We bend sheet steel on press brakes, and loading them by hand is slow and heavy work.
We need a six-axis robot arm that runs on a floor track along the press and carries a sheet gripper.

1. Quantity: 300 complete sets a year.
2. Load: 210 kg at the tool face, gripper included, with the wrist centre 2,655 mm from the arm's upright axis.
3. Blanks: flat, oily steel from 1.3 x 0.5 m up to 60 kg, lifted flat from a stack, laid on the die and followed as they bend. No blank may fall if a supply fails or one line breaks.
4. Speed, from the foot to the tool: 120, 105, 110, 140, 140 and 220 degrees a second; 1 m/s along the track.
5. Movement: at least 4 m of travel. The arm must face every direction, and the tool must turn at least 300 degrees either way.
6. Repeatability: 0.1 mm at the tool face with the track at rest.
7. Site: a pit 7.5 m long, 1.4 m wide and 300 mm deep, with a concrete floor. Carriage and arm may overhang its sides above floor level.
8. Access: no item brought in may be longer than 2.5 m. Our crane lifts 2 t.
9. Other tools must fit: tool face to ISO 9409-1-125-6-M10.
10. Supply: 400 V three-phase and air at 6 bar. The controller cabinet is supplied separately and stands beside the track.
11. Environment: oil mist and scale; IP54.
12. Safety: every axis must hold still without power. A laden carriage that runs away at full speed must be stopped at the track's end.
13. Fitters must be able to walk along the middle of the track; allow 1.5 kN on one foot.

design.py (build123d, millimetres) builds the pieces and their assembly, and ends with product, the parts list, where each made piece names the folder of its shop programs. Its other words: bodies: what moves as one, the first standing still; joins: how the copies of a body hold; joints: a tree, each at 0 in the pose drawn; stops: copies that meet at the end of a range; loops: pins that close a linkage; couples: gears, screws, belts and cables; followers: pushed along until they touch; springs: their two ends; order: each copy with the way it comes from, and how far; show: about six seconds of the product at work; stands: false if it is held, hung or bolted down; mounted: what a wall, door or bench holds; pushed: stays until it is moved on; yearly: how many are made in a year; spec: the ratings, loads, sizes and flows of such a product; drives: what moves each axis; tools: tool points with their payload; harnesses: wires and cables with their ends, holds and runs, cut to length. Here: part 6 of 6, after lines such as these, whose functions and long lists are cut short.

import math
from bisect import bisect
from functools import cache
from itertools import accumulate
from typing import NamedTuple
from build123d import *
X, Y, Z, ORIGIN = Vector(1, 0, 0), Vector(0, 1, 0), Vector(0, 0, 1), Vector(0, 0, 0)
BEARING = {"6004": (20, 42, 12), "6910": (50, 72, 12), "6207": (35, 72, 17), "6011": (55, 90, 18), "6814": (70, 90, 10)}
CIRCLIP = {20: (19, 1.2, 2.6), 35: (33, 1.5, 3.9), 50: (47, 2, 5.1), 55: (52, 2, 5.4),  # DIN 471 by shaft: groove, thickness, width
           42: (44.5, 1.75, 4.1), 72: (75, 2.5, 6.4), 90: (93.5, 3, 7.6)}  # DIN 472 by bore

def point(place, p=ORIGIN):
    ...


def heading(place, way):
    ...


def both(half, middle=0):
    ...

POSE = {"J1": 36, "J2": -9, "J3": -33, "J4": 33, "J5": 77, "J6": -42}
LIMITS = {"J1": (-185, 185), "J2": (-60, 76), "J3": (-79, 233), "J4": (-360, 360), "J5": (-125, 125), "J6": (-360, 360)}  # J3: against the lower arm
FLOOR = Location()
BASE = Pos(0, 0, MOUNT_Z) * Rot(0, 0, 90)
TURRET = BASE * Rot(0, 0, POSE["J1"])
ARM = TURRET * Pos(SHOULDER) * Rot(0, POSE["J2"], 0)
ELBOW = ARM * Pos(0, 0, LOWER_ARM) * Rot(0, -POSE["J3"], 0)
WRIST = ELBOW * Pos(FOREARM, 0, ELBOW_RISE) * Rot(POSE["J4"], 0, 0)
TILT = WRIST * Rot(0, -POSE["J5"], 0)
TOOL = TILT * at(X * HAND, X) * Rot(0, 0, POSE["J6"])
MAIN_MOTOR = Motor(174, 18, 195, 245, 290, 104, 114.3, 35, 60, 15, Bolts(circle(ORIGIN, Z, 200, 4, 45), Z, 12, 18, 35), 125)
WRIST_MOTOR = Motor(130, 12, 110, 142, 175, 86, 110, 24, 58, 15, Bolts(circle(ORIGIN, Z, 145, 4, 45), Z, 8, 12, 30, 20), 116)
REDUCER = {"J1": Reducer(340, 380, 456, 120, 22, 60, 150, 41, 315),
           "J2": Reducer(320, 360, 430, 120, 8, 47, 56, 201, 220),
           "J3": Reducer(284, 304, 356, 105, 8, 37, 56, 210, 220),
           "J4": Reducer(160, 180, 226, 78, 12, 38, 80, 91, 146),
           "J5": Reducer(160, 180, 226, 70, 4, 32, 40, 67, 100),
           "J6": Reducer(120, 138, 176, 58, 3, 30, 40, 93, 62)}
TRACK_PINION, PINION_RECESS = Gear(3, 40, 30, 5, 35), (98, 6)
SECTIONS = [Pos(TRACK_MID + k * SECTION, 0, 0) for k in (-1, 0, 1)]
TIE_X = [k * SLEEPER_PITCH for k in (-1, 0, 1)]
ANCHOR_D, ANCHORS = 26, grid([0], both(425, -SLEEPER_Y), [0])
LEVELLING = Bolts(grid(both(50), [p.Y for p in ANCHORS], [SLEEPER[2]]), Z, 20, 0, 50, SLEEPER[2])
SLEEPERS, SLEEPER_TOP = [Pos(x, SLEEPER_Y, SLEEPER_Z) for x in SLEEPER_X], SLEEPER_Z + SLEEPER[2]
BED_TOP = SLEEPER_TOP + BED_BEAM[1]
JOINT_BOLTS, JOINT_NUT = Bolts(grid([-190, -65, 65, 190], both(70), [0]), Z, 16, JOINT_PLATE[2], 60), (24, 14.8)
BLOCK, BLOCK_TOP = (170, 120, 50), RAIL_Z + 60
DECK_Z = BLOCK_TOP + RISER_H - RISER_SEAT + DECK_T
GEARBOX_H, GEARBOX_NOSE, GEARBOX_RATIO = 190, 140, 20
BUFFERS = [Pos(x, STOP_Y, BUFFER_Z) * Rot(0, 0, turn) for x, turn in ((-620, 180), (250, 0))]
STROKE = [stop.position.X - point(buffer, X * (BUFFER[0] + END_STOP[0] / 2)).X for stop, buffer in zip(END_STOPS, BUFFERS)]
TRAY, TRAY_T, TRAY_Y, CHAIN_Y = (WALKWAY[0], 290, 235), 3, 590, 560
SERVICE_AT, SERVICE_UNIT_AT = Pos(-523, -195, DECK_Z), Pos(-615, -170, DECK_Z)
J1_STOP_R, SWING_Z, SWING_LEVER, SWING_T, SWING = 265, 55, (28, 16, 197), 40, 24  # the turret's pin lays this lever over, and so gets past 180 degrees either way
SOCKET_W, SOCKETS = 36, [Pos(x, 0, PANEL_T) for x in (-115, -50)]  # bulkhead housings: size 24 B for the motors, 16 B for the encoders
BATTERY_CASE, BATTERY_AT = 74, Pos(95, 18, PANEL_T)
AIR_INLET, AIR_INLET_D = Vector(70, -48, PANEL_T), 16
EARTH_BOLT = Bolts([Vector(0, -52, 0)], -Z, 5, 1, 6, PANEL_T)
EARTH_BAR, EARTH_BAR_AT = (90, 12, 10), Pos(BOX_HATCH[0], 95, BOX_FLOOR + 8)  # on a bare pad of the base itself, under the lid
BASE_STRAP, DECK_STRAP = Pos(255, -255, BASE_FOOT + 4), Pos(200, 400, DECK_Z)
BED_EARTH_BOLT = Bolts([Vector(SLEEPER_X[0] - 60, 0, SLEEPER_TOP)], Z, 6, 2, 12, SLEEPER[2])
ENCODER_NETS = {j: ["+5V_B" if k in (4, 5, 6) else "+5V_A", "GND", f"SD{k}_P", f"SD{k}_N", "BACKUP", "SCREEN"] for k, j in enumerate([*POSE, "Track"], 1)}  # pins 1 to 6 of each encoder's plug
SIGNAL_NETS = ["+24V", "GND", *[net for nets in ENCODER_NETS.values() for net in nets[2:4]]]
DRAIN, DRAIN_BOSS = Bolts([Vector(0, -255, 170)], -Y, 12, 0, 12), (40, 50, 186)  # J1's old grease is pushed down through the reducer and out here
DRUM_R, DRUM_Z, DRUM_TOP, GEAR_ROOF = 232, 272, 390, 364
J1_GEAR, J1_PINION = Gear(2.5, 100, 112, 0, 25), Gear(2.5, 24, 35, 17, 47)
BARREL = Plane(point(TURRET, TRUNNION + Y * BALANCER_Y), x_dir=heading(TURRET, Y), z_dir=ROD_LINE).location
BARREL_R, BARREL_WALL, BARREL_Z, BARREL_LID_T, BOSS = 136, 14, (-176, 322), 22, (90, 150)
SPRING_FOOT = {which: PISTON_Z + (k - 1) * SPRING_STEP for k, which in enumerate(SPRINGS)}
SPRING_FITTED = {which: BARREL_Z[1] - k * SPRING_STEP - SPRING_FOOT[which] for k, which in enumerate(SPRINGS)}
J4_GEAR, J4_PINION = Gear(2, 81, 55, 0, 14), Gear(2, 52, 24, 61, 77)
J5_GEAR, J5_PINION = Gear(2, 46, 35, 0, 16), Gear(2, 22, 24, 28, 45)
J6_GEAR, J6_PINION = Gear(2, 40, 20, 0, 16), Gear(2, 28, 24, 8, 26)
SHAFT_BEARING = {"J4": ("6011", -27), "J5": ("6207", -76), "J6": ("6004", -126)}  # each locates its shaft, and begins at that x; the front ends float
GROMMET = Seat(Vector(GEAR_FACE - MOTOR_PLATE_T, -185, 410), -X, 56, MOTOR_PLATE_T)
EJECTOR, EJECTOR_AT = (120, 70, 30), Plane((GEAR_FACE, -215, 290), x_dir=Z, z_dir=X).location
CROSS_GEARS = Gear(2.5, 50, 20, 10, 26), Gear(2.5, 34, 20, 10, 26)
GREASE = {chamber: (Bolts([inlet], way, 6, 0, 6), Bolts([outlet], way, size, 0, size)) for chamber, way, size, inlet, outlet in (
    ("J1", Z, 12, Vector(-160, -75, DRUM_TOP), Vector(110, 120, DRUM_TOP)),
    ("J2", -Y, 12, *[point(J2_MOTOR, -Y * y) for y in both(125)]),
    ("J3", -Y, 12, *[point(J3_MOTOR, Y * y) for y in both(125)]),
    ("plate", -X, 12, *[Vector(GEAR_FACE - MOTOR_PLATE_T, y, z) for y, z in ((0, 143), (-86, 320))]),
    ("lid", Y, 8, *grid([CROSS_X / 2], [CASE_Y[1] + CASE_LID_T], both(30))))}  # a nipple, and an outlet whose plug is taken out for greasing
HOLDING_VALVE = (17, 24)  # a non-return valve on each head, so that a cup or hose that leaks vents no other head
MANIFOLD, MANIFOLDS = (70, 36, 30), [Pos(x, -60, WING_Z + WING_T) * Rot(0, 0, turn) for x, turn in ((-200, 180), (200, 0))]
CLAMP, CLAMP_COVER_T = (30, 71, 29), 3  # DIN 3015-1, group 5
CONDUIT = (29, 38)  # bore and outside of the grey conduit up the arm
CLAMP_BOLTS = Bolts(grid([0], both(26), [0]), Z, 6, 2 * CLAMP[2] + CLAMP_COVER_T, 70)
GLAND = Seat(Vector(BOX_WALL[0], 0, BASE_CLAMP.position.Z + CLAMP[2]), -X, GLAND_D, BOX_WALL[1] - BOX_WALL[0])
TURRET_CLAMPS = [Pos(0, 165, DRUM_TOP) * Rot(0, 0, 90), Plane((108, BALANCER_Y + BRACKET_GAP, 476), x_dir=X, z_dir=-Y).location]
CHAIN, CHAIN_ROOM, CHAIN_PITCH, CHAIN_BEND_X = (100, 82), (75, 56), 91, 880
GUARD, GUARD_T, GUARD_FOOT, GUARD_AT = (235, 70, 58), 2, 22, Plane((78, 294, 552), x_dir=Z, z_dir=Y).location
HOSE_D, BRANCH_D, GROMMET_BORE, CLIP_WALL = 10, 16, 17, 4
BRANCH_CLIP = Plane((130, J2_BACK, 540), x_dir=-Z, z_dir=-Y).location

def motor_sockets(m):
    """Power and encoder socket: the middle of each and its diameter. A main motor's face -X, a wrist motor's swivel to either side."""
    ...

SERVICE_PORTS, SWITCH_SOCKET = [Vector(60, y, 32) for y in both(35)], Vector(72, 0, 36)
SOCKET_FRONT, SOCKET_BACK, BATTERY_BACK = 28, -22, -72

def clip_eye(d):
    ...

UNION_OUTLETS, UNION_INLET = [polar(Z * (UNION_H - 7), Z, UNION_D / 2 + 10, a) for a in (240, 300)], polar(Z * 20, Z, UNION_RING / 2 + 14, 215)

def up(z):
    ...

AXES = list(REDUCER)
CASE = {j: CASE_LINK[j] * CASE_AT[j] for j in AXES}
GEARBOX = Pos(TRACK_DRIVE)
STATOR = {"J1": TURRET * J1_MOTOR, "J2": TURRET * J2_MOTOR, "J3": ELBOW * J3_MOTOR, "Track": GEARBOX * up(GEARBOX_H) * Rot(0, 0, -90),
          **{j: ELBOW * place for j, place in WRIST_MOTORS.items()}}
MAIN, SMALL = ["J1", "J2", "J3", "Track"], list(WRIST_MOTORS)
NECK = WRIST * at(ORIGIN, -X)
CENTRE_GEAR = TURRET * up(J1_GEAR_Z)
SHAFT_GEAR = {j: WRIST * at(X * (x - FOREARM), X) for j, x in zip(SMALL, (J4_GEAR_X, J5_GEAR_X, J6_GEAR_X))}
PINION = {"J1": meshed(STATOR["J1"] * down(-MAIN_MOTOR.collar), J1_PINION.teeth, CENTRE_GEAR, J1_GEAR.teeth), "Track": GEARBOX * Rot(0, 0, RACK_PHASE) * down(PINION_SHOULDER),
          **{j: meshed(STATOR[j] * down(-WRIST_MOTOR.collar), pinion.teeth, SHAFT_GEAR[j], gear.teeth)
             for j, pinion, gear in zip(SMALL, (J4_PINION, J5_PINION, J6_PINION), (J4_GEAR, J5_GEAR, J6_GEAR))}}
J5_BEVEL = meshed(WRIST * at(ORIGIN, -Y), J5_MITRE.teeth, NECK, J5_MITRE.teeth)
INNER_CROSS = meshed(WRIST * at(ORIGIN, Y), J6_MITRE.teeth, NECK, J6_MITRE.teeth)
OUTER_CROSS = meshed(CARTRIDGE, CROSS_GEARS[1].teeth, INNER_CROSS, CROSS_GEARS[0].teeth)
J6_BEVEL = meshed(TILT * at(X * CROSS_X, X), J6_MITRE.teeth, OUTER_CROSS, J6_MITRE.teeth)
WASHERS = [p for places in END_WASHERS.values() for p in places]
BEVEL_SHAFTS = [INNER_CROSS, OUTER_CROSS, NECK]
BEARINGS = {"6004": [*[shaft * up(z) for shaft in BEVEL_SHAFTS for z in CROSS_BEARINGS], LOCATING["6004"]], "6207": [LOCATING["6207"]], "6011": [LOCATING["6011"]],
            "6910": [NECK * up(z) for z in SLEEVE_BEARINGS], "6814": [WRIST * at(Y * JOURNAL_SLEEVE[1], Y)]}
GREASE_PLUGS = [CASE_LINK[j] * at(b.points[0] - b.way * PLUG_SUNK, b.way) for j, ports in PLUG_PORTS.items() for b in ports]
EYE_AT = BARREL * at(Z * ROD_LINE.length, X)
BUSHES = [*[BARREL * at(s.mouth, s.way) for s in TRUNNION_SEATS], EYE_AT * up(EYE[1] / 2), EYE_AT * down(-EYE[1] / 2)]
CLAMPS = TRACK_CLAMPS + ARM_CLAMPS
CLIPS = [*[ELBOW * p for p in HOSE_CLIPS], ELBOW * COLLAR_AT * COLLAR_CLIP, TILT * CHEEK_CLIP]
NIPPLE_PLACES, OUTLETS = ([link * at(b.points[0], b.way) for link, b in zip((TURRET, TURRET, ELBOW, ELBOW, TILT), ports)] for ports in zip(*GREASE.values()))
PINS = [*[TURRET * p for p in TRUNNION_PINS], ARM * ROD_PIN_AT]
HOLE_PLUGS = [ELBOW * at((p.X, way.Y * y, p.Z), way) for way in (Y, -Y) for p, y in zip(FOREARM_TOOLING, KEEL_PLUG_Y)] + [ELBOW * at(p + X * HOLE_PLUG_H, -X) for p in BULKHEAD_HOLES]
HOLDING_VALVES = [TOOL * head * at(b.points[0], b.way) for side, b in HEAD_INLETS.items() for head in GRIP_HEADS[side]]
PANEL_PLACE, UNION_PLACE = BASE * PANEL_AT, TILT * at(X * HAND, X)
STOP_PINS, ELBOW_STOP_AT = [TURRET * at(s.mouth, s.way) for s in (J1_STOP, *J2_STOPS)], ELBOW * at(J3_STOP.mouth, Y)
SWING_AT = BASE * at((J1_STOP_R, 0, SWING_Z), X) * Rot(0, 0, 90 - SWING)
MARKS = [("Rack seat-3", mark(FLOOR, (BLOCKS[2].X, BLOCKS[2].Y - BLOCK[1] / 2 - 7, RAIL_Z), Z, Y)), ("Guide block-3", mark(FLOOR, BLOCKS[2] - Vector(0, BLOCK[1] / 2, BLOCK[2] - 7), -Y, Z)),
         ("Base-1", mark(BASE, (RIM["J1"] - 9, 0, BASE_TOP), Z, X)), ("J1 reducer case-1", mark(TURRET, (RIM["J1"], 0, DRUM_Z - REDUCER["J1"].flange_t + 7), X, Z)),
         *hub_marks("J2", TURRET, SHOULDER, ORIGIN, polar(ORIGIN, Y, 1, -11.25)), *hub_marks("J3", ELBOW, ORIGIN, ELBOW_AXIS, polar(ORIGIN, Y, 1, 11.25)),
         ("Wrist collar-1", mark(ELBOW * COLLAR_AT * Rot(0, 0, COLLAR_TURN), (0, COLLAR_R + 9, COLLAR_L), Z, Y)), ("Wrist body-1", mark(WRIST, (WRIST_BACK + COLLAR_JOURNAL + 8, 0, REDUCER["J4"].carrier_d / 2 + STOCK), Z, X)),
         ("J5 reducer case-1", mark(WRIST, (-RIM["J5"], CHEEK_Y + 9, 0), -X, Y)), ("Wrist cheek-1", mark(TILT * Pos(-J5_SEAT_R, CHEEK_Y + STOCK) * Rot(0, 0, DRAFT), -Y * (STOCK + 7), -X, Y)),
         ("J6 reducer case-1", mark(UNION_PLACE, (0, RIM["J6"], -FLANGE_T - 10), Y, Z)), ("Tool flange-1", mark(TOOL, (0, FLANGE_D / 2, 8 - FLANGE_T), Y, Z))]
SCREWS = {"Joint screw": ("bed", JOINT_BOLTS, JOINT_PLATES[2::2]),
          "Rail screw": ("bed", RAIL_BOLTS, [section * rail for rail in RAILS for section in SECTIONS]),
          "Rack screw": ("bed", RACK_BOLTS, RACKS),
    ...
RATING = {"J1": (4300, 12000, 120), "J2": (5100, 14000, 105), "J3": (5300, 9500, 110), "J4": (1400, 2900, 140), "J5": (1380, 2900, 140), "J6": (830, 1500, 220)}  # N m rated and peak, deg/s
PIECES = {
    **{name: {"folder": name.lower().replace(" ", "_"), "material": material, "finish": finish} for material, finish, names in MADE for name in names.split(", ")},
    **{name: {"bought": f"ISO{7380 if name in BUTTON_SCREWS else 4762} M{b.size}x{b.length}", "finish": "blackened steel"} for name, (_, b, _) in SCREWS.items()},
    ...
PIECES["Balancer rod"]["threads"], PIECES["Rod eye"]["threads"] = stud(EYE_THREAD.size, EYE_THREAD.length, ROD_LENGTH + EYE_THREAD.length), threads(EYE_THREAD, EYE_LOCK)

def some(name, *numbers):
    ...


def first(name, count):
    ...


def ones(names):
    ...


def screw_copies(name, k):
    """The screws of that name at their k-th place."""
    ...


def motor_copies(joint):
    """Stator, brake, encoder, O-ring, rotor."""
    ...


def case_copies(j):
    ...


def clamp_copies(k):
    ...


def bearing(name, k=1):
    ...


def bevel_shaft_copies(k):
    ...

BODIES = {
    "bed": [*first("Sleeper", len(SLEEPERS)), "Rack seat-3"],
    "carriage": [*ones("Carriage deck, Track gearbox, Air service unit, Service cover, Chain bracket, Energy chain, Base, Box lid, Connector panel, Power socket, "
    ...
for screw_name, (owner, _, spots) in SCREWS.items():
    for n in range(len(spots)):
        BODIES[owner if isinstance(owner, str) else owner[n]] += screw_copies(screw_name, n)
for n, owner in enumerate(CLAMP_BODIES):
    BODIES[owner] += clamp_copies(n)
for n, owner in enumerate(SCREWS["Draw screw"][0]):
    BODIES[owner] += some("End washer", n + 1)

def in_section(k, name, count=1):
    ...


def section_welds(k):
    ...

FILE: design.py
JOINS = [  # welds are MAG fillets
    *[weld for k in range(len(SECTIONS)) for weld in section_welds(k)], ["Clamp plate-1", "Cable tray-2", "weld"],
    *[[part, "Carriage deck-1", "weld"] for part in first("Base pad", 2) + first("Buffer post", 2)],
    ["Jack block-1", "Carriage deck-1", "weld"], *[[part, "Gripper column-1", "weld"] for part in ones("Gripper foot, Gripper beam")],
    ["Grommet-1", "Motor plate-1", "snap"], ["Box gland-1", "Base-1", "snap"], *[[f"Zero mark-{n}", host, "glue"] for n, (host, _) in enumerate(MARKS, 1)],
    *[[f"Circlip {d}-1", host, "snap"] for d, host in zip(CIRCLIP, ones("J6 shaft, J5 shaft, J5 bevel pinion, J4 shaft, J5 gear, J4 gear, Forearm"))], ["Circlip 20-2", "J6 shaft-1", "snap"],
    # retaining compound: a press would shut these thin sleeves' bores, or let go in warm aluminium
    *[[part, "Wrist body-1", "glue"] for part in ones("Journal liner, Journal sleeve")], ["Inner steady bush-1", "J6 shaft-1", "glue"], ["Seal plate-1", "Forearm-1", "glue"],
    ["Elbow buffer-1", "Elbow stop-1", "glue"],
    *[[part, host, "glue"] for host, parts in {
        "Journal liner-1": first("Bearing 6004 outer", 2), "Bevel cartridge-1": some("Bearing 6004 outer", 3, 4), "J5 bevel pinion-1": some("Bearing 6004 outer", 5, 6),
        "J5 gear-1": ["Bearing 6004 outer-7"], "J4 gear-1": ["Bearing 6207 outer-1"], "Bevel sleeve-1": first("Bearing 6910 outer", 2)}.items() for part in parts],
    # core and hole plugs are pressed in with retaining compound as well
    # the standoffs clinch themselves in; these, lip seals, dowels, dry bushes and inner rings are drawn at their fitted size
    *[[part, host, "press"] for host, parts in {
        "Connector panel-1": first("Standoff", 4), "Base-1": ["Swing pin-1"], **{f"Base pad-{k}": [f"Base dowel-{k}"] for k in (1, 2)},
        "Turret-1": ["Tube seal-1", *first("Stop pin", 3)], "Balancer barrel-1": first("Pivot bush", 2), "Barrel lid-1": ["Rod guide-1"], "Rod guide-1": ["Rod wiper-1", *first("Guide bush", 2)],
        "Rod eye-1": some("Pivot bush", 3, 4), "Lower arm-1": [*first("Core plug", 2), "Outer core plug-1"], "Seal plate-1": ["Nose seal-1"],
        "Forearm-1": ["Bearing 6011 outer-1", "Elbow stop-1", *first("Plate dowel", 2), *first("Hole plug", len(HOLE_PLUGS))],
        "J4 shaft-1": ones("Bearing 6011 inner, J4 gear"), "J5 shaft-1": ones("Bearing 6207 inner, J5 gear"),
        "J6 shaft-1": ["Bearing 6004 inner-7", "J6 gear-1"], "J5 bevel pinion-1": first("Bearing 6910 inner", 2),
        **{f"Bevel shaft-{k}": bevel_shaft_copies(k)[-2:] + ["J6 coupling-1"] * (k == 3) for k in (1, 2, 3)},
        "Wrist body-1": ["Bearing 6814 inner-1"], "Cable tube-1": ["Tube liner-1"], "Tilt housing-1": ones("Journal seal, Bearing 6814 outer"),
        **{f"{j} reducer case-1": [f"{j} oil seal-1"] for j in AXES}}.items() for part in parts]]


def hinge(name, on, moves, place, way=Z):
    span = {"range": [limit - POSE[name] for limit in LIMITS[name]]} if name in POSE else {}
    return {"name": name, "type": "hinge", "on": on, "moves": moves, "at": place.position, "axis": heading(place, way), **span}


def idler(body, on, place):
    return hinge(body, on, body, place)


JOINTS = [{"name": "track", "type": "slide", "on": "bed", "moves": "carriage", "at": Z * BLOCK_TOP, "axis": X, "range": STROKE},
          idler("track pinion", "carriage", GEARBOX), idler("track rotor", "carriage", STATOR["Track"]),
          hinge("J1", "carriage", "turret", TURRET * up(DRUM_Z)), idler("J1 input", "turret", CENTRE_GEAR), idler("J1 rotor", "turret", STATOR["J1"]),
          {**hinge("J1 stop", "carriage", "swing stop", SWING_AT), "range": [0, 2 * SWING]},
          hinge("J2", "turret", "lower arm", CASE["J2"]), idler("J2 rotor", "turret", STATOR["J2"]),
          hinge("balancer swing", "turret", "barrel", BARREL, X),
          {"name": "balancer stroke", "type": "slide", "on": "barrel", "moves": "rod", "at": point(BARREL, Z * BARREL_Z[1]), "axis": heading(BARREL, Z)},
          hinge("J3", "lower arm", "forearm", CASE["J3"], -Z), idler("J3 rotor", "forearm", STATOR["J3"]),
          hinge("J4", "forearm", "wrist", CASE["J4"]), idler("J4 shaft", "forearm", SHAFT_GEAR["J4"]), *[idler(f"{j} rotor", "forearm", PINION[j]) for j in SMALL],
          hinge("J5", "wrist", "hand", WRIST, -Y), idler("J5 input", "wrist", J5_BEVEL), idler("J5 shaft", "wrist", SHAFT_GEAR["J5"]),
          hinge("J6", "hand", "tool", TOOL), idler("J6 input", "hand", J6_BEVEL), idler("outer cross shaft", "hand", OUTER_CROSS),
          idler("inner cross shaft", "hand", INNER_CROSS), idler("J6 shaft", "forearm", SHAFT_GEAR["J6"])]
LOOPS = [{"between": ["rod", "lower arm"], "at": EYE_AT.position, "axis": heading(ARM, Y)}]


def geared(follows, drive, ratio, follower, driver):
    return {"follows": follows, "drive": drive, "ratio": ratio, "between": [follower, driver]}


def reduced(follows, j, sense=1):
    return {**geared(follows, j, sense * REDUCER[j].ratio, f"{j} reducer input-1", f"{j} reducer carrier-1"), "unit": True}


# The wrist is a differential: the controller adds J4's turn to the J5 and J6 motors, and J5's to the J6 motor.
COUPLES = [geared("track pinion", "track", -180 / math.pi / TRACK_PINION.r, "Track pinion-1", "Rack-3"),  # it runs on over all six lengths
           {**geared("track rotor", "track pinion", GEARBOX_RATIO, "Track gearbox input-1", "Track gearbox output-1"), "unit": True},
           reduced("J1 input", "J1", -1), geared("J1 rotor", "J1 input", -J1_GEAR.teeth / J1_PINION.teeth, "J1 pinion-1", "J1 centre gear-1"),
           reduced("J2 rotor", "J2", -1), reduced("J3 rotor", "J3", -1), reduced("J4 shaft", "J4"), reduced("J5 input", "J5"), reduced("J6 input", "J6"),
           geared("J5 shaft", "J5 input", 1, "J5 bevel pinion-1", "J5 bevel gear-1"),
           geared("outer cross shaft", "J6 input", -1, "Bevel shaft-2", "J6 bevel gear-1"),
           geared("inner cross shaft", "outer cross shaft", -CROSS_GEARS[1].teeth / CROSS_GEARS[0].teeth, "Inner cross gear-1", "Outer cross gear-1"),
           geared("J6 shaft", "inner cross shaft", 1, "Bevel shaft-3", "Bevel shaft-1"),
           *[geared(f"{j} rotor", f"{j} shaft", -gear.teeth / pinion.teeth, f"{j} pinion-1", f"{j} gear-1")
             for j, gear, pinion in zip(SMALL, (J4_GEAR, J5_GEAR, J6_GEAR), (J4_PINION, J5_PINION, J6_PINION))]]


# ---------------------------------------------------------------- order of assembly
def put(copies, place=FLOOR, way=Z, travel=300):
    return {"put": [copies] if isinstance(copies, str) else copies, "from": heading(place, way), "travel": travel}


def lead_in(copies, place, *moves):
    """Comes by several moves, listed from its place outward."""
    return {"put": [copies] if isinstance(copies, str) else copies, "path": [heading(place, m) for m in moves]}


def begin(*copies):
    return {"put": list(copies)}


def screwed(name, *which, travel=0):
    _, b, places = SCREWS[name]
    which = which or range(len(places))
    return put([c for k in which for c in screw_copies(name, k)], places[which[0]], b.way, travel or b.length + 2)


def screwed_past(name, side):
    """A ring of screws with something in front of it: each half comes from its own side."""
    _, b, (place,) = SCREWS[name]
    middle = sum(b.points, ORIGIN) / len(b.points)
    return [lead_in([c for c, p in zip(screw_copies(name, 0), b.points) if (p - middle).dot(way) > 0], place, b.way * (b.length + 14), way * 400) for way in (side, -side)]


def group(name, steps, place=FLOOR, way=Z, travel=300):
    return [{"group": name, "steps": steps}, put("@" + name, place, way, travel)]


def drawn_on(k):
    return [put(f"End washer-{k}", WASHERS[k - 1], travel=35), screwed("Draw screw", k - 1)]


def reducer_steps(j, way, *more):
    return group(f"{j} reducer", [begin(*case_copies(j)[:3], f"{j} reducer carrier-1", f"{j} reducer input-1"), put(f"{j} oil seal-1", CASE[j], travel=40),
                                  put(f"{j} O-ring-1", CASE[j], travel=10), put(f"{j} case O-ring-1", CASE[j], -Z, 120), *more], CASE[j], way, 200)


def motor_steps(j):
    stator, brake, encoder, seal, rotor = motor_copies(j)
    steps = [begin(stator, brake, encoder, rotor), put(seal, STATOR[j], -Z, 80)]
    if j in SMALL:
        steps += [put(f"{j} pinion-1", PINION[j], travel=60), *drawn_on(SMALL.index(j) + 1)]
    if j == "J1":
        steps += [put("J1 pinion-1", PINION[j], travel=60), put("Pinion washer-1", PINION[j], travel=20), screwed("Pinion screw", 0)]
    return [*group(f"{j} motor", steps, STATOR[j], travel=150), screwed("Main motor screw", MAIN.index(j)) if j in MAIN else screwed("Wrist motor screw", SMALL.index(j))]


def bevel_shaft_steps(k):
    place = BEVEL_SHAFTS[k - 1]
    return [begin(f"Bevel shaft-{k}"), put(f"Shim 20-{k}", place, travel=70), put(bearing("6004", 2 * k - 1), place, travel=70), put([f"Inner spacer-{k}", f"Bearing spacer-{k}"], place, travel=60),
            put(bearing("6004", 2 * k), place, travel=50), put(f"J6 key-{k + 2}", place, X, 20)]


def drive_shaft_steps(j, *more, spacers=()):
    """It goes in from behind with its bearing; its front end stands out of the forearm, and is backed up while the gear is pressed on."""
    name = SHAFT_BEARING[j][0]
    d, outside, _ = BEARING[name]
    steps = [begin(f"{j} shaft-1"), *more, put(f"Circlip {d}-1", NECK, travel=60), put(bearing(name, len(BEARINGS[name])), NECK, travel=60),
             *[put(spacer, NECK, travel=60) for spacer in spacers], put(f"{j} key-2", NECK, X, 20)]
    return [*group(f"{j} shaft", steps, NECK, travel=1450), put(f"Circlip {outside}-1", NECK, travel=150), put(f"{j} gear-1", NECK, travel=150)]


def stop_steps(*numbers):
    return [step for k in numbers for step in (put(f"Stop buffer-{k}", STOP_PINS[k - 1], travel=60), put(f"Stop pin-{k}", STOP_PINS[k - 1], travel=120))]


def plug_steps(*numbers):
    return [put(f"Grease plug-{k}", GREASE_PLUGS[k - 1], travel=15) for k in numbers]


def grease_steps(chamber):
    k = list(GREASE).index(chamber)
    return [put(copy, OUTLETS[k], travel=20) for copy in (f"Grease nipple-{k + 1}", "Small outlet plug-1" if chamber == "lid" else f"Outlet plug-{k + 1}")]


def onto_pad(copies, k, travel=40):
    """The clamps on the turret's deck and cheek lie under the lower arm, and are reached from behind."""
    for place in TURRET_CLAMPS:
        if CLAMPS[k] == TURRET * place:
            return lead_in(copies, TURRET, heading(place, Z * travel), -X * 600)
    return put(copies, CLAMPS[k], travel=travel)


def clamp_base(k):
    return onto_pad(clamp_copies(k)[0], k)


def clamp_shut(k):
    return [*[onto_pad(copy, k) for copy in clamp_copies(k)[1:]], onto_pad(screw_copies("Clamp screw", k), k, CLAMP_BOLTS.length + 2)]


def section_steps(k):
    """Welded, milled and painted, then set down against the one before."""
    ties, levellers = len(TIE_X), len(TIE_X) * len(LEVELLING.points)
    return group(f"bed section {k + 1}", [begin(*in_section(k, "Sleeper", ties)), put(in_section(k, "Bed beam", 2)), put(in_section(k, "Cross tie", ties)),
                                          *[put(plate, way=way) for plate, way in zip(in_section(k, "Joint plate", 2), (-X, X))],
                                          put(in_section(k, "Rack seat") + in_section(k, "Rail seat")), put(in_section(k, "Cable tray")), *[put("Clamp plate-1")] * (k == 1),
                                          *[put(in_section(k, name, levellers)) for name in ("Levelling screw", "Levelling nut")]])


FLOOR_PLATES = first("Floor plate", len(SLEEPERS) * len(ANCHORS))
TRACK_STEPS = [
    begin(*FLOOR_PLATES), *[step for k in range(len(SECTIONS)) for step in section_steps(k)], screwed("Joint screw"), put(first("Joint nut", 2 * len(JOINT_BOLTS.points)), way=-X, travel=30),
    screwed("Bed earth screw"), put(first("Walkway", 3)), screwed("Walkway screw"), put(some("Rack", 1, 3, 5)), put(some("Rack", 2, 4, 6)), screwed("Rack screw"),
    # the sections' seats and shoulders are set in line; each outer rail is butted mark to mark, and clamped to the middle one by two rollers in its grooves while it is screwed down
    put(some("Guide rail", 2, 5)), screwed("Rail screw", 1, 4), put(some("Guide rail", 1, 3, 4, 6)), screwed("Rail screw", 0, 2, 3, 5),
    put(first("Guide block", 2), way=-X, travel=3500), put(some("Guide block", 3, 4), way=X, travel=2200),
    put(first("End stop", 2)), screwed("End stop screw"), put(first("Riser", 4)),
    *group("carriage", [begin("Carriage deck-1"), put([*first("Base pad", 2), "Jack block-1"]), put(first("Buffer post", 2), way=-Z), put(first("Base dowel", 2)),
                        *[step for k, place in enumerate(BUFFERS) for step in (put(f"Track buffer-{k + 1}", place, X, 200), screwed("Buffer screw", k, travel=120))]]), screwed("Block screw"),
    put("Drive plate-1"), put(first("Drive plate washer", 4)), screwed("Drive plate screw"), put("Jack nut-1", way=Y, travel=20), screwed("Jack screw"), put("Rack lubricator-1"),
    *group("track drive", [begin(*ones("Track gearbox, Track gearbox output, Track gearbox input")), put("Track pinion-1", way=-Z, travel=20), screwed("Track pinion screw")]),
    screwed("Gearbox screw"), *motor_steps("Track"), put("Air service unit-1"), screwed("Service unit screw"), put("Chain bracket-1"), screwed("Chain bracket screw"),
    lead_in("Energy chain-1", FLOOR, X * 200, Z * 250, Y * 300), screwed("Chain screw", 0), screwed("Chain screw", 1)]

BASE_STEPS = [
    put("Base-1"), screwed("Base screw"), put("Swing stop-1"), put("Swing pin-1", BASE, X, 110), lead_in("Box gland-1", BASE, -X * 40, Z * 200),
    put("Earth bar-1"), screwed("Earth bar screw", travel=200), screwed("Earth strap screw"), put("Outlet plug-5", BASE, DRAIN.way, 20), put("Cable tube-1"), screwed("Tube screw"), put("Tube liner-1"),
    *reducer_steps("J1", -Z), screwed("J1 carrier screw"), put("J1 centre gear-1"), screwed("Centre gear screw"),
    *group("turret", [begin("Turret-1"), *stop_steps(1, 2, 3)]), screwed("J1 case screw"), put("Tube seal-1", travel=40), *grease_steps("J1"), *grease_steps("J2"),
    put("Axis plate-1", TURRET, -Y, 40), screwed("Axis plate screw"),
    put(first("Fork pocket", 2), TURRET, Y), screwed("Fork pocket screw", 0), screwed("Fork pocket screw", 1), *motor_steps("J1")]

PANEL_STEPS = [
    begin("Connector panel-1"), put(first("Standoff", 4), PANEL_PLACE, travel=20), put("Battery board-1", PANEL_PLACE, -Z, 20), screwed("Board screw"),
    put(ones("Power socket, Signal socket, Battery case, Air inlet"), PANEL_PLACE, travel=100), screwed("Socket screw"), put("Inlet nut-1", PANEL_PLACE, -Z, 30), screwed("Earth screw")]

BALANCER_STEPS = [
    begin("Balancer barrel-1"), *[put(f"{name}-{k}", BUSHES[k - 1], travel=30) for k in (1, 2) for name in ("Pivot bush", "Thrust washer")],
    *group("spring pack", [begin("Balancer rod-1"), put("Rod eye-1", BARREL, travel=50), put("Eye set screw-1", EYE_AT, travel=20),
                           put("Pivot bush-3", BUSHES[2], travel=30), put("Pivot bush-4", BUSHES[3], travel=30),
                           *group("barrel lid", [begin("Barrel lid-1"), put("Rod guide-1", BARREL, travel=140), put("Guide bush-1", BARREL, travel=40),
                                                 put("Guide bush-2", BARREL, -Z, 40), put("Rod wiper-1", BARREL, travel=10)], BARREL, -Z, 520),
                           put(ones("Outer spring, Middle spring, Inner spring"), BARREL, -Z, 520), put("Spring plate-1", BARREL, -Z, 60), screwed("Piston screw")], BARREL, travel=560),
    screwed("Barrel lid screw"), put("Barrel cap-1", BARREL, -Z, 40), screwed("Barrel cap screw")]

ARM_STEPS = [
    *reducer_steps("J2", Z), screwed("J2 case screw"), *motor_steps("J2"),
    *group("lower arm", [begin("Lower arm-1"), put(first("Core plug", 2), ARM, -Y, 20), put("Outer core plug-1", ARM, Y, 20)], ARM, Y, 60), screwed("J2 carrier screw"),
    *group("forearm", [begin("Forearm-1"), put(first("Hole plug", 4), ELBOW, Y, 30), put(some("Hole plug", 5, 6, 7, 8), ELBOW, -Y, 30),
                       put(first("Hole plug", len(HOLE_PLUGS))[8:], ELBOW, -X, 130), put(first("Plate dowel", 2), ELBOW, -X, 30), *plug_steps(1, 2),
                       *reducer_steps("J3", Z), screwed("J3 case screw"), *grease_steps("J3"), put("Elbow stop-1", ELBOW, Y, 120), put("Elbow buffer-1", ELBOW, Y, 30)], ELBOW, -Y),
    screwed("J3 carrier screw"), *motor_steps("J3"), put("Hub plate-1", ARM, Y, 60), screwed("Hub plate screw")]

TILT_STEPS = [
    begin("Tilt housing-1"), put("Journal seal-1", TILT, Y, 70), put(bearing("6814"), TILT, Y, 60), *plug_steps(5, 6),
    *group("cartridge", [begin("Bevel cartridge-1"), *group("outer cross shaft", bevel_shaft_steps(2), TILT, -Y, 80)], TILT, Y, 120), screwed("Cartridge screw"),
    *reducer_steps("J6", Z, put("Shim 20-4", J6_BEVEL, -Z, 40), put("J6 bevel gear-1", J6_BEVEL, -Z, 40), *drawn_on(5)), screwed("J6 case screw"),
    put("Tool flange-1", TOOL, travel=30), screwed("J6 carrier screw")]

PINION_STEPS = [
    begin("J5 bevel pinion-1"), *group("J6 stub", [*bevel_shaft_steps(3), put("J6 coupling-1", NECK, travel=40)], NECK, -Z, 130), put("Shim 50-1", NECK, travel=110),
    put(bearing("6910"), NECK, travel=110), put("Bevel sleeve-1", NECK, travel=110), put(bearing("6910", 2), NECK, travel=130), put("Circlip 50-1", NECK, travel=120)]

WRIST_STEPS = [
    begin("Wrist body-1"), put("Journal sleeve-1", WRIST, Y, 40),
    *plug_steps(3, 4), *group("liner", [begin("Journal liner-1"), *group("inner cross shaft", bevel_shaft_steps(1), WRIST, -Y, 80)], WRIST, Y, 100), *group("pinions", PINION_STEPS, NECK),
    *reducer_steps("J5", Z, put("Shim 25-1", J5_BEVEL, -Z, 40), put("J5 bevel gear-1", J5_BEVEL, -Z, 40), *drawn_on(4)), screwed("J5 case screw"),
    put("Wrist collar-1", NECK, travel=60), *reducer_steps("J4", -Z), screwed("J4 carrier screw")]

HAND_STEPS = [
    *group("tilt housing", TILT_STEPS, TILT, Y), put(first("Cheek dowel", 2), TILT, -Y, 40), put("Wrist cheek-1", TILT, -Y, 40), screwed("J5 carrier screw"), screwed("Cheek screw"),
    put("Inner cross gear-1", TILT, Y, 50), put("Outer cross gear-1", TILT, Y, 50), *drawn_on(6), *drawn_on(7), put("Gear lid-1", TILT, Y, 40), screwed("Gear lid screw"),
    *grease_steps("lid")]

GEAR_CASE_STEPS = [
    *drive_shaft_steps("J4"), *group("seal plate", [begin("Seal plate-1"), put("Nose seal-1", NECK, -Z, 20)], NECK, -Z, 110),
    *drive_shaft_steps("J5"), *drive_shaft_steps("J6", put("Inner steady bush-1", NECK, travel=700), spacers=["Gear spacer-1"]), put("Circlip 20-2", NECK, travel=20),
    put([f"{j} key-1" for j in SMALL], NECK, X, 20),
    put("Motor plate-1", NECK, travel=100), screwed("Motor plate screw"), *grease_steps("plate"), *[step for j in SMALL for step in motor_steps(j)], put("Grommet-1", NECK, travel=40),
    put("Ejector-1", ELBOW, X, 40), screwed("Ejector screw")]

GRIPPER_STEPS = [
    begin("Gripper beam-1"), put("Gripper column-1", TOOL, -Z, 50), put("Gripper foot-1", TOOL, -Z, 50),
    put(first("Wing", 2), TOOL, travel=50), screwed("Wing screw"), put(first("Left head", 2) + first("Right head", 2), TOOL, travel=50), screwed("Head screw"),
    put(first("Suction cup", 8), TOOL, travel=20), *[put(f"Holding valve-{k}", place, travel=15) for k, place in enumerate(HOLDING_VALVES, 1)],
    put(first("Vacuum manifold", 2), TOOL, travel=40), screwed("Valve screw")]

ORDER = [*TRACK_STEPS, *BASE_STEPS, *ARM_STEPS, *GEAR_CASE_STEPS, *group("wrist", WRIST_STEPS, WRIST, X), *screwed_past("J4 case screw", Z),
         *HAND_STEPS, put(ones("Union rotor, Union ring"), TOOL, travel=40), *group("gripper", GRIPPER_STEPS, TOOL, travel=60), *screwed_past("Gripper screw", Y),
         put("Torque arm-1", TILT, -Y, 30), screwed("Torque arm screw"), *[clamp_base(k) for k in range(len(CLAMPS))],  # the harnesses are laid here
         *group("panel", PANEL_STEPS, PANEL_PLACE, travel=120), screwed("Panel screw"), put("Branch clip-1", TURRET, -Y, 400), screwed("Branch clip screw", travel=400),
         *[step for k in range(len(CLIPS)) for step in (put(f"Hose clip-{k + 1}", CLIPS[k], travel=20), screwed("Clip screw", k))],
         *[step for k in range(len(CLAMPS)) for step in clamp_shut(k)],
         {"group": "balancer", "steps": BALANCER_STEPS}, put("@balancer", BARREL, -Z, 800), put("Trunnion pin-1", TURRET, Y, 70), put("Trunnion pin-2", TURRET, -Y, 70),
         put("Rod pin-1", ARM, Y, 140), *[step for k, pin in enumerate(PINS) for step in (screwed("Pin screw", k), put(f"Grease nipple-{len(GREASE) + 1 + k}", pin, travel=12))],
         *[step for k, j in enumerate(MAIN[:3]) for step in (put(f"Motor cover-{k + 1}", STATOR[j], travel=320), screwed("Motor cover screw", k, travel=400))],
         put("Elbow cover-1", NECK), screwed("Left cover screw"), screwed("Right cover screw"), put("Cable guard-1", ARM, Y, 80), screwed("Guard screw"),
         put("Box lid-1", travel=40), screwed("Box lid screw"), lead_in("Service cover-1", FLOOR, Z * 170, -Y * 500), screwed("Service cover screw"),
         *[put(f"Zero mark-{n}", place, travel=3) for n, (_, place) in enumerate(MARKS, 1)]]  # they are stuck on once the axes have been mastered


# ---------------------------------------------------------------- wiring
# All supplies come from the controller's cabinet, which is left out with its amplifiers, contactors and stop buttons:
#   400 V three-phase, one servo amplifier a motor: track, J1, J2, J3 16 A (4 mm2), J4, J5, J6 7 A (1.5 mm2) at stall, and up to 45 A and 16 A for a second,
#     which is 84 and 27 N m and gives each axis its peak with 15% (in the wrist 20%) lost in the gears;
#     every phase has a 40 A contact in the power socket; in the arm the cores run singly in sleeves, as these bear J1's twist
#   90 V DC, one brake output a motor: 0.5 A, on two further cores; without it the brakes are on
#   24 V, 0.5 A, to the battery board: its two converters give 5 V, 0.3 A to each of the seven encoders, and the longest lead loses 0.14 V
#   one data pair an encoder: signal socket, battery board, encoder cables; their screens end on the board's posts, the trunk's in its plug's hood
#   6 V, under 3 mA, from the battery case through the board's fuse and diode: keeps the encoders' counts while the robot is off
#   24 V, 0.2 A, to the ejector on the forearm: two outputs, "suction off" and "blow off", let the sheet go; its vacuum switch and the service unit's pressure switch are inputs
#   earth: by the power socket's two leading PE contacts to the bar in the base, from there to each motor and the panel; by a strap to the carriage; to the bed by a lead of its own
#   air from a 500 l tank with a non-return valve, which stands beside the cabinet and is left out too; from there, never switched: service unit, which sets 5 bar, inlet, hose up the arm, ejector; vacuum from there: a loop of hose that winds round the wrist as J4 turns, rotary union, manifolds, and a holding valve on each head
#   without current the ejector sucks on; without air, or with a hose torn off, all four valves shut; if one head leaks, the other three do; the switches then have the robot lay the blank down at once
def end(copy, by, place, spot, out, **words):
    ways = {word: heading(place, v) if isinstance(v, Vector) else v for word, v in words.items()}
    return {"on": copy, "by": by, "at": point(place, spot), "out": heading(place, out), **ways}


def clamp_hold(k):
    return {"by": clamp_copies(k)[0], "at": point(CLAMPS[k], Z * CLAMP[2]), "along": heading(CLAMPS[k], X)}


def clip_hold(copy, place, d=HOSE_D):
    return {"by": copy, "at": point(place, clip_eye(d)), "along": heading(place, X)}


def led(place, *points):
    return [list(point(place, Vector(p))) for p in points]


def sleeved(*via, cover="sleeve"):
    return {"via": list(via), "cover": cover}


def motor_ends(j):
    m = MAIN_MOTOR if j in MAIN else WRIST_MOTOR
    (power, _), (encoder, _) = motor_sockets(m)
    out = -X if j in MAIN else Y if j == "J4" else -Y
    mouth = ORIGIN if j in MAIN else out * 16
    angled = {"exit": Y if j == "J3" else -Z} if j in MAIN and j != "J2" else {}
    return {f"{j} power": end(motor_copies(j)[1], "M23" if j in MAIN else "M17", STATOR[j], power + mouth, out, keyed="by the branch's length", **angled),
            f"{j} encoder": end(motor_copies(j)[2], "M12 8", STATOR[j], encoder + mouth, out, keyed="by the branch's length")}


def motor_cores(j):
    """Net, contact of the power socket, pin of the motor, size, colour, amps. Each axis has a module of seven contacts."""
    (mm2, amps), module = (4, 16) if j in MAIN else (1.5, 7), 7 * AXES.index(j) if j in AXES else 0
    return [*[(f"{j} {phase}", module + k, k, mm2, colour, amps) for k, (phase, colour) in enumerate(zip("UVW", ("black", "brown", "grey")), 1)],
            ("PE", "PE1" if j in MAIN else "PE2", 4, mm2, "green-yellow", 0), (f"{j} BRAKE+", module + 4, 5, 0.75, "red", 0.5), (f"{j} BRAKE-", module + 5, 6, 0.75, "blue", 0.5)]


def motor_wires(j):
    return [[net, f"bar.{AXES.index(j) + 4}" if net == "PE" else f"power.{contact}", f"{j} power.{pin}", f"{mm2} mm2 {colour} PTFE flex 600 V", amps]
            for net, contact, pin, mm2, colour, amps in motor_cores(j)]


def power_cable(joints, source, to):
    """From the cabinet through the chain: the track motor's cores, or those of three axes with one earth."""
    cores = {net: [net, *[str(contact if to == "power" else pin)] * 2, f"{colour} {mm2} mm2", amps] for j in joints for net, contact, pin, mm2, colour, amps in motor_cores(j)}
    return {"kind": f"{len(cores)}x{4 if joints[0] in MAIN else 1.5} PTFE screened robot cable", "from": source, "to": to, "cores": list(cores.values())}


def encoder_cable(j, source, pin=0):
    colours = ("red 0.34 mm2", "black 0.34 mm2", "white", "blue", "yellow", "grey")  # the last is the screen's drain wire
    return {"kind": "6x0.25 screened robot cable", "from": source, "to": f"{j} encoder",
            "cores": [[net, str(pin + k), str(k), colour, 0.3 if k < 3 else 0.01] for k, (net, colour) in enumerate(zip(ENCODER_NETS[j], colours), 1)]}


def hose(a, b, d=HOSE_D):
    return {"kind": f"black PU hose {d}x{round(0.7 * d)}", "finish": "black rubber", "d": d, "from": a, "to": b}


def panel_end(k, by, z, x=0, **words):
    return end(("Power socket-1", "Signal socket-1")[k], by, PANEL_PLACE * SOCKETS[k], X * x + Z * z, Z if z > 0 else -Z, row=Y, amps=(40, 10)[k], keyed="by the inserts", **words)


POWER_CONTACTS = {"PE1": (0, -49), "PE2": (0, 49),
                  **{str(7 * n + k): (x, 14.7 * (n - 2.5) + y) for n in range(len(AXES)) for k, (x, y) in enumerate(((-10, 3), (0, 3), (10, 3), (-5, -4), (5, -4)), 1)}}
POWER_PINS = {name: point(PANEL_PLACE * SOCKETS[0], Vector(*spot, SOCKET_BACK)) for name, spot in POWER_CONTACTS.items()}
EJECTOR_CORES = [("+24V_IO", "brown", 0.2), ("BLOW_OFF", "white", 0.1), ("0V", "blue", 0.2), ("VACUUM_OK", "black", 0.01), ("SUCTION_OFF", "grey", 0.1)]
EJECTOR_PIN = len(SIGNAL_NETS) + len(ENCODER_NETS["Track"])  # the signal socket carries the board's nets, then the track's encoder, then the ejector
EJECTOR_ENDS = [end("Ejector-1", by, ELBOW * EJECTOR_AT, Vector(20, y, EJECTOR[2]), Z) for by, y in (("M12 5", 22), ("fitting", 0), ("fitting", -22))]  # plug, air, vacuum
ARM_HARNESS = {
    "name": "Arm", "after": clamp_copies(len(CLAMPS) - 1)[0],

    "ends": {"power": panel_end(0, "spring", SOCKET_BACK, pins=POWER_PINS), "air": end("Air inlet-1", "fitting", PANEL_PLACE, AIR_INLET - Z * 24, -Z),
             "earth": end("Connector panel-1", "ring M5", PANEL_PLACE, EARTH_BOLT.points[0], -X, row=-Z),
             "bar": end("Earth bar-1", "ferrule", BASE * EARTH_BAR_AT, Vector(0, -EARTH_BAR[1], EARTH_BAR[2]) / 2, -Y, row=X, pitch=7),
             "io": panel_end(1, "ferrule", SOCKET_BACK, -9, pins={str(EJECTOR_PIN + k): point(PANEL_PLACE * SOCKETS[1], Vector(-9, 4 * k - 40, SOCKET_BACK)) for k in range(1, 6)}),
             "ejector plug": EJECTOR_ENDS[0], "ejector air": EJECTOR_ENDS[1],
             **{f"{j} board": {"board": "Battery board-1", "ref": j, "keyed": "by labels"} for j in AXES}, **{name: e for j in AXES for name, e in motor_ends(j).items()}},
    "holds": {**{name: clamp_hold(k) for k, name in enumerate(("base", "axis", "return", "deck", "cheek", "hub", "arm", "forearm"), 4)},
              "fork": {"at": point(BASE, Vector(-410, 25, 55)), "along": heading(BASE, Vector(0.8, -0.6))},
              "branch": clip_hold("Branch clip-1", TURRET * BRANCH_CLIP, BRANCH_D),
              "gland": {"by": "Box gland-1", "at": point(BASE, GLAND.mouth + X * GLAND.depth / 2), "along": heading(BASE, X)},
              "grommet": {"by": "Grommet-1", "at": point(ELBOW, GROMMET.mouth + X * GROMMET.depth / 2), "along": heading(ELBOW, X)}},
    "runs": [{"via": ["power", 190, "fork", 82, "base"], "cover": "ties"}, ["bar", 80, "fork"], ["earth", 190, "fork"], ["air", 248, "base"], *[[f"{j} board", 256, "base"] for j in AXES],
             ["io", 245, "base"], ["base", 40, "gland"],
             *[["forearm", length, *led(ELBOW, (-10, -70, 385)), name] for name, length in (("ejector plug", 400), ("ejector air", 410))],
             sleeved("gland", 850, *led(BASE, (-190, 0, 35), (-90, 0, 30), (-15, 0, 90), (0, 0, 180), (0, 0, 400)), "axis", cover="grey sleeve"),
             sleeved("axis", 290, *led(TURRET, (-80, 0, 775)), "return", 440, *led(TURRET, (-155, 0, 520), (-110, 5, 445), (-50, 45, 420)), "deck", cover="grey sleeve"),
             sleeved("axis", 390, *led(TURRET, (15, -15, 745), (75, -52, 765), (140, -65, 700)), "branch", 210, *led(TURRET, (140, -100, 465)), "J1 power"),
             ["branch", 340, *led(TURRET, (170, -100, 480), (185, -155, 600)), "J1 encoder"],
             sleeved("branch", 370, *led(TURRET, (220, -150, 440)), "J2 power"), ["branch", 400, *led(TURRET, (215, -190, 450)), "J2 encoder"],
             sleeved("deck", 250, "cheek", cover="grey sleeve"),
             sleeved("cheek", 460, *led(ARM, (-100, 350, -135), (-25, 350, -50)), "hub", 594, *led(ARM * GUARD_AT, *[(x, 0, GUARD[2] / 2) for x in both(GUARD[0] / 2)]), "arm", 1000,
                     *led(ARM, (50, 370, 1010), (75, 410, 1130)), *led(ELBOW, (130, 385, 170), (220, 280, 280), (210, 130, 360)), "forearm", cover=f"grey conduit {CONDUIT[0]}"),
             sleeved("forearm", 400, "grommet", cover="grey sleeve"),
             sleeved("forearm", 600, *led(ELBOW, (-10, -60, 390), (-80, -220, 230)), "J3 power"), ["forearm", 615, *led(ELBOW, (0, -70, 385), (-130, -270, 140)), "J3 encoder"],
             *[run for j in ("J4", "J5") for run in (sleeved("grommet", 210, f"{j} power"), ["grommet", 245, f"{j} encoder"])],
             sleeved("grommet", 540, *led(ELBOW, (-290, -215, 330), (-290, -190, 170)), "J6 power"), ["grommet", 585, *led(ELBOW, (-325, -215, 330), (-325, -190, 170)), "J6 encoder"]],
    "wires": [*[["PE", source, f"bar.{k}", f"{mm2} mm2 green-yellow"] for k, (source, mm2) in enumerate((("power.PE1", 6), ("power.PE2", 2.5), ("earth.1", 4)), 1)],
              *[wire for j in AXES for wire in motor_wires(j)]],
    "cables": [*[encoder_cable(j, f"{j} board") for j in AXES], hose("air", "ejector air", 8),
               {"kind": "5x0.25 screened robot cable", "from": "io", "to": "ejector plug",
                "cores": [[net, str(EJECTOR_PIN + k), str(k), colour, amps] for k, (net, colour, amps) in enumerate(EJECTOR_CORES, 1)]}]}

PANEL_HARNESS = {
    "name": "Panel", "after": "Earth screw-1",
    "ends": {"signal": panel_end(1, "ferrule", SOCKET_BACK, 9, pitch=3.5), "board": {"board": "Battery board-1", "ref": "J9"},
             "track": {"board": "Battery board-1", "ref": "J7", "keyed": "by labels"},
             "cells": end("Battery case-1", "lead", PANEL_PLACE * BATTERY_AT, Z * BATTERY_BACK, -Z), "backup": {"board": "Battery board-1", "ref": "J8"}},
    "runs": [{"via": ["signal", 100, "board"], "cover": "twisted"}, ["signal", 70, "track"], ["cells", 140, "backup"]],
    "wires": [*[[net, f"signal.{k}", f"board.{k}", f"AWG22 {('red', 'black')[k - 1]}" if k < 3 else f"AWG26 {('blue', 'white')[k % 2]}", 0.5 if k < 3 else 0.01]
                for k, net in enumerate(SIGNAL_NETS, 1)],
              *[[net, f"signal.{pin}", f"track.{k}", f"AWG24 {colour.split()[0]}", amps] for net, pin, k, colour, amps in encoder_cable("Track", "signal", len(SIGNAL_NETS))["cores"]],
              ["BATTERY", "cells.1", "backup.1", "AWG24 red", 0.01], ["GND", "cells.2", "backup.2", "AWG24 black", 0.01]]}

WRIST_HOSE = {
    "name": "Wrist hose",
    "ends": {"vacuum": EJECTOR_ENDS[2], "union": end("Union ring-1", "fitting", UNION_PLACE, UNION_INLET, Vector(UNION_INLET.X, UNION_INLET.Y).normalized())},
    "holds": {f"clip {k}": clip_hold(f"Hose clip-{k}", place) for k, place in enumerate(CLIPS, 1)},
    "runs": [["vacuum", 548, *led(ELBOW, (60, -170, 280)), "clip 1", 322, "clip 2", 338, "clip 3", 1020,  # this loop is long enough to wind round the wrist through J4's whole travel
              *led(ELBOW, (1110, -210, 140), (1180, -230, 0), (1310, -200, -50)), "clip 4", 250, "union"]],
    "cables": [hose("vacuum", "union")]}


def gripper_hoses(k):
    """One manifold with its vacuum line and its two heads."""
    name, place, outlet, side = f"Vacuum manifold-{k + 1}", TOOL * MANIFOLDS[k], UNION_OUTLETS[k], 2 * k - 1
    ends = {"union": end("Union rotor-1", "fitting", TOOL, outlet, Vector(outlet.X, outlet.Y).normalized()),
            "supply": end(name, "fitting", place, Vector(-MANIFOLD[0], 0, MANIFOLD[2]) / 2, -X)}
    runs = [["union", 620, *led(TOOL, (side * 60, -115, 100), (side * 20, -60, 300), (side * 30, -60, 450)), "supply"]]
    for n, (y, length) in enumerate(((-9, 166), (9, 255)), 2 * k + 1):
        ends |= {f"port {n}": end(name, "fitting", place, Vector(MANIFOLD[0] / 2, side * y, MANIFOLD[2] / 2), X),
                 f"head {n}": end(f"Holding valve-{n}", "fitting", HOLDING_VALVES[n - 1], Z * HOLDING_VALVE[1], Z)}
        runs.append([f"port {n}", length, f"head {n}"])
    return {"name": f"Gripper hoses {k + 1}", "ends": ends, "runs": runs, "cables": [hose(run[0], run[-1], 8 if run[0] == "union" else 6) for run in runs]}


def cabinet_end(y, z):
    return {"by": "open", "at": point(CLAMPS[0], Vector(-260, y, CLAMP[2] + z)), "out": X}


CABINET = {f"cabinet lead {k}": place for k, place in enumerate(((0, 0), (22, -8), (-22, -8), (22, 8), (-22, 8)), 1)}  # they go on as a bundle, round the arm's power cables
ARM_POWER, ARM_SIGNAL, TRACK_POWER, AIR_LINE, SWITCH_LINE = CABINET
DECK = up(DECK_Z)
TRACK_HARNESS = {
    "name": "Track", "after": ARM_HARNESS["after"],
    "ends": {**{name: cabinet_end(*place) for name, place in CABINET.items()}, **motor_ends("Track"),
             "power": panel_end(0, "heavy-duty", SOCKET_FRONT), "signal": panel_end(1, "heavy-duty", SOCKET_FRONT),
             "filter": end("Air service unit-1", "fitting", SERVICE_UNIT_AT, SERVICE_PORTS[1], X), "regulator": end("Air service unit-1", "fitting", SERVICE_UNIT_AT, SERVICE_PORTS[0], X),
             "switch": end("Air service unit-1", "M12 4", SERVICE_UNIT_AT, SWITCH_SOCKET, X), "air": end("Air inlet-1", "fitting", PANEL_PLACE, AIR_INLET + Z * 20, Z)},
    "holds": {name: clamp_hold(k) for k, name in enumerate(("tray", "bracket", "deck 1", "deck 2"))},
    "runs": [*[{"via": [name, 262, "tray"], "in": "Cable tray-2"} for name in CABINET],
             {"via": ["tray", 3290, *led(FLOOR, (CHAIN_BEND_X, CHAIN_Y, BED_TOP)), "bracket"], "chain": True}, {"via": ["bracket", 560, *led(DECK, (-380, 480, 30)), "deck 1", 560, "deck 2"], "cover": "ties"},
             ["deck 1", 945, *led(DECK, (-560, 70, 30), (-900, 20, 70)), "Track power"],
             ["deck 2", 1370, *led(DECK, (-420, -20, 25), (-560, 110, 30), (-920, 70, 90), (-1000, 60, 430)), "Track encoder"],
             ["deck 1", 435, *led(DECK, (-425, -60, 30)), "filter"], ["deck 1", 435, *led(DECK, (-420, -100, 40)), "switch"], ["regulator", 235, "deck 2"],
             ["deck 2", 770, *led(DECK, (-270, -800, 80)), "power"], ["deck 2", 860, *led(DECK, (-240, -830, 80)), "signal"], ["deck 2", 790, *led(DECK, (-200, -700, 30)), "air"]],
    "cables": [power_cable(AXES[:3], ARM_POWER, "power"), power_cable(AXES[3:], ARM_POWER, "power"),
               {"kind": "3x0.25 robot cable", "from": SWITCH_LINE, "to": "switch",
                "cores": [["+24V_IO", "1", "1", "brown", 0.05], ["0V", "2", "3", "blue", 0.05], ["AIR_OK", "3", "4", "black", 0.01]]},
               {"kind": "21x0.5 screened robot cable", "from": ARM_SIGNAL, "to": "signal",
                "cores": [*[[net, str(k), str(k), ("red", "black")[k - 1] if k < 3 else ("blue", "white")[k % 2], 0.5 if k < 3 else 0.01] for k, net in enumerate(SIGNAL_NETS, 1)],
                          *[[net, str(k), str(k), colour, amps] for k, (net, colour, amps) in enumerate(EJECTOR_CORES, EJECTOR_PIN + 1)]]},
               power_cable(["Track"], TRACK_POWER, "Track power"), encoder_cable("Track", "signal", len(SIGNAL_NETS)),
               hose(AIR_LINE, "filter"), hose("regulator", "air")]}
BED_EARTH = {
    "name": "Bed earth",
    "ends": {"lug": end("Sleeper-1", "ring M6", FLOOR, BED_EARTH_BOLT.points[0], -X, row=Z),
             "cabinet": {"by": "open", "at": BED_EARTH_BOLT.points[0] - Vector(240, 0, 25), "out": X}},
    "runs": [["lug", 238, "cabinet"]], "wires": [["PE", "lug.1", "cabinet.1", "10 mm2 green-yellow"]]}
CARRIAGE_EARTH = {
    "name": "Carriage earth",
    "ends": {"base": end("Base-1", "ring M6", BASE * BASE_STRAP, ORIGIN, (X - Y).normalized(), row=Z), "deck": end("Carriage deck-1", "ring M6", DECK_STRAP, ORIGIN, X, row=Z)},
    "runs": [["base", 250, *led(DECK, (305, 325, 85), (290, 395, 40)), "deck"]], "wires": [["PE", "base.1", "deck.1", "10 mm2 green-yellow"]]}
HARNESSES = [BED_EARTH, CARRIAGE_EARTH, PANEL_HARNESS, ARM_HARNESS, TRACK_HARNESS, WRIST_HOSE, gripper_hoses(0), gripper_hoses(1)]


product = {
    "name": "Six-axis industrial robot, 210 kg, on a floor track",
    "yearly": 300,  # sets with track and sheet gripper
    "pieces": PIECES, "bodies": BODIES, "joins": JOINS, "joints": JOINTS, "loops": LOOPS, "couples": COUPLES, "order": ORDER, "harnesses": HARNESSES,
    "springs": [{"copy": f"{which.capitalize()} spring-1", "from": ["rod", point(BARREL, Z * foot)], "to": ["barrel", point(BARREL, Z * (foot + SPRING_FITTED[which]))]}
                for which, foot in SPRING_FOOT.items()],
    "followers": [{"joint": "J1 stop", "between": ["Swing stop-1", "Stop buffer-1"], "pushed": True}],
    "stops": [*[{"joint": "track", "at": x, "between": [f"Track buffer-{k}", f"End stop-{k}"]} for k, x in enumerate(STROKE, 1)],
              *[{"joint": "J1 stop", "at": angle, "between": ["Swing stop-1", "Base-1"]} for angle in (0, 2 * SWING)]],
    "drives": [{"joint": "track", "by": motor_copies("Track")[::4], "rated": 9000, "peak": 14000, "speed": 1000, "brake": True},
               *[{"joint": j, "by": motor_copies(j)[::4], "rated": rated, "peak": peak, "speed": speed, "brake": True, **({"with": AXES[k - 1]} if k > 3 else {})}
                 for k, (j, (rated, peak, speed)) in enumerate(RATING.items())]],  # J6's motor turns with J4 as well, and the balancer adds up to 5600 N m at J2
    "tools": [{"on": "Tool flange-1", "at": TOOL.position, "payload_kg": 210}],  # the gripper counts toward it; its cups hold a blank of 60 kg threefold
    "stands": False, "mounted": first("Sleeper", len(SLEEPERS)) + FLOOR_PLATES,  # the anchors pass through both
    "show": [{"move": {"track": -1400, "J1": 144, "J2": 50, "J3": 30, "J4": -33, "J5": -123, "J6": 42}, "seconds": 2.2},  # down onto the stack of blanks
             {"move": {"track": -600, "J1": 54, "J2": 0, "J3": 20, "J4": -33, "J5": -150, "J6": 42}, "seconds": 1.4},  # lifts and swings
             {"move": {"track": 900, "J1": -36, "J2": 24, "J3": 18, "J4": -33, "J5": -137, "J6": 222}, "seconds": 1.8},  # lays the blank on the die
             {"move": {"track": 900, "J1": -36, "J2": 2, "J3": 2, "J4": -33, "J5": -98, "J6": 222}, "seconds": 0.9},  # follows the bend
             {"move": {"track": 0, "J1": 0, "J2": 0, "J3": 0, "J4": 0, "J5": 0, "J6": 0}, "seconds": 1.5}],
    "spec": {"grams": (1090 + 2300 + 40) * 1000,
             "volts": 400, "ip": 54, "mates": [["Tool flange-1", "PCD 125"]]}}
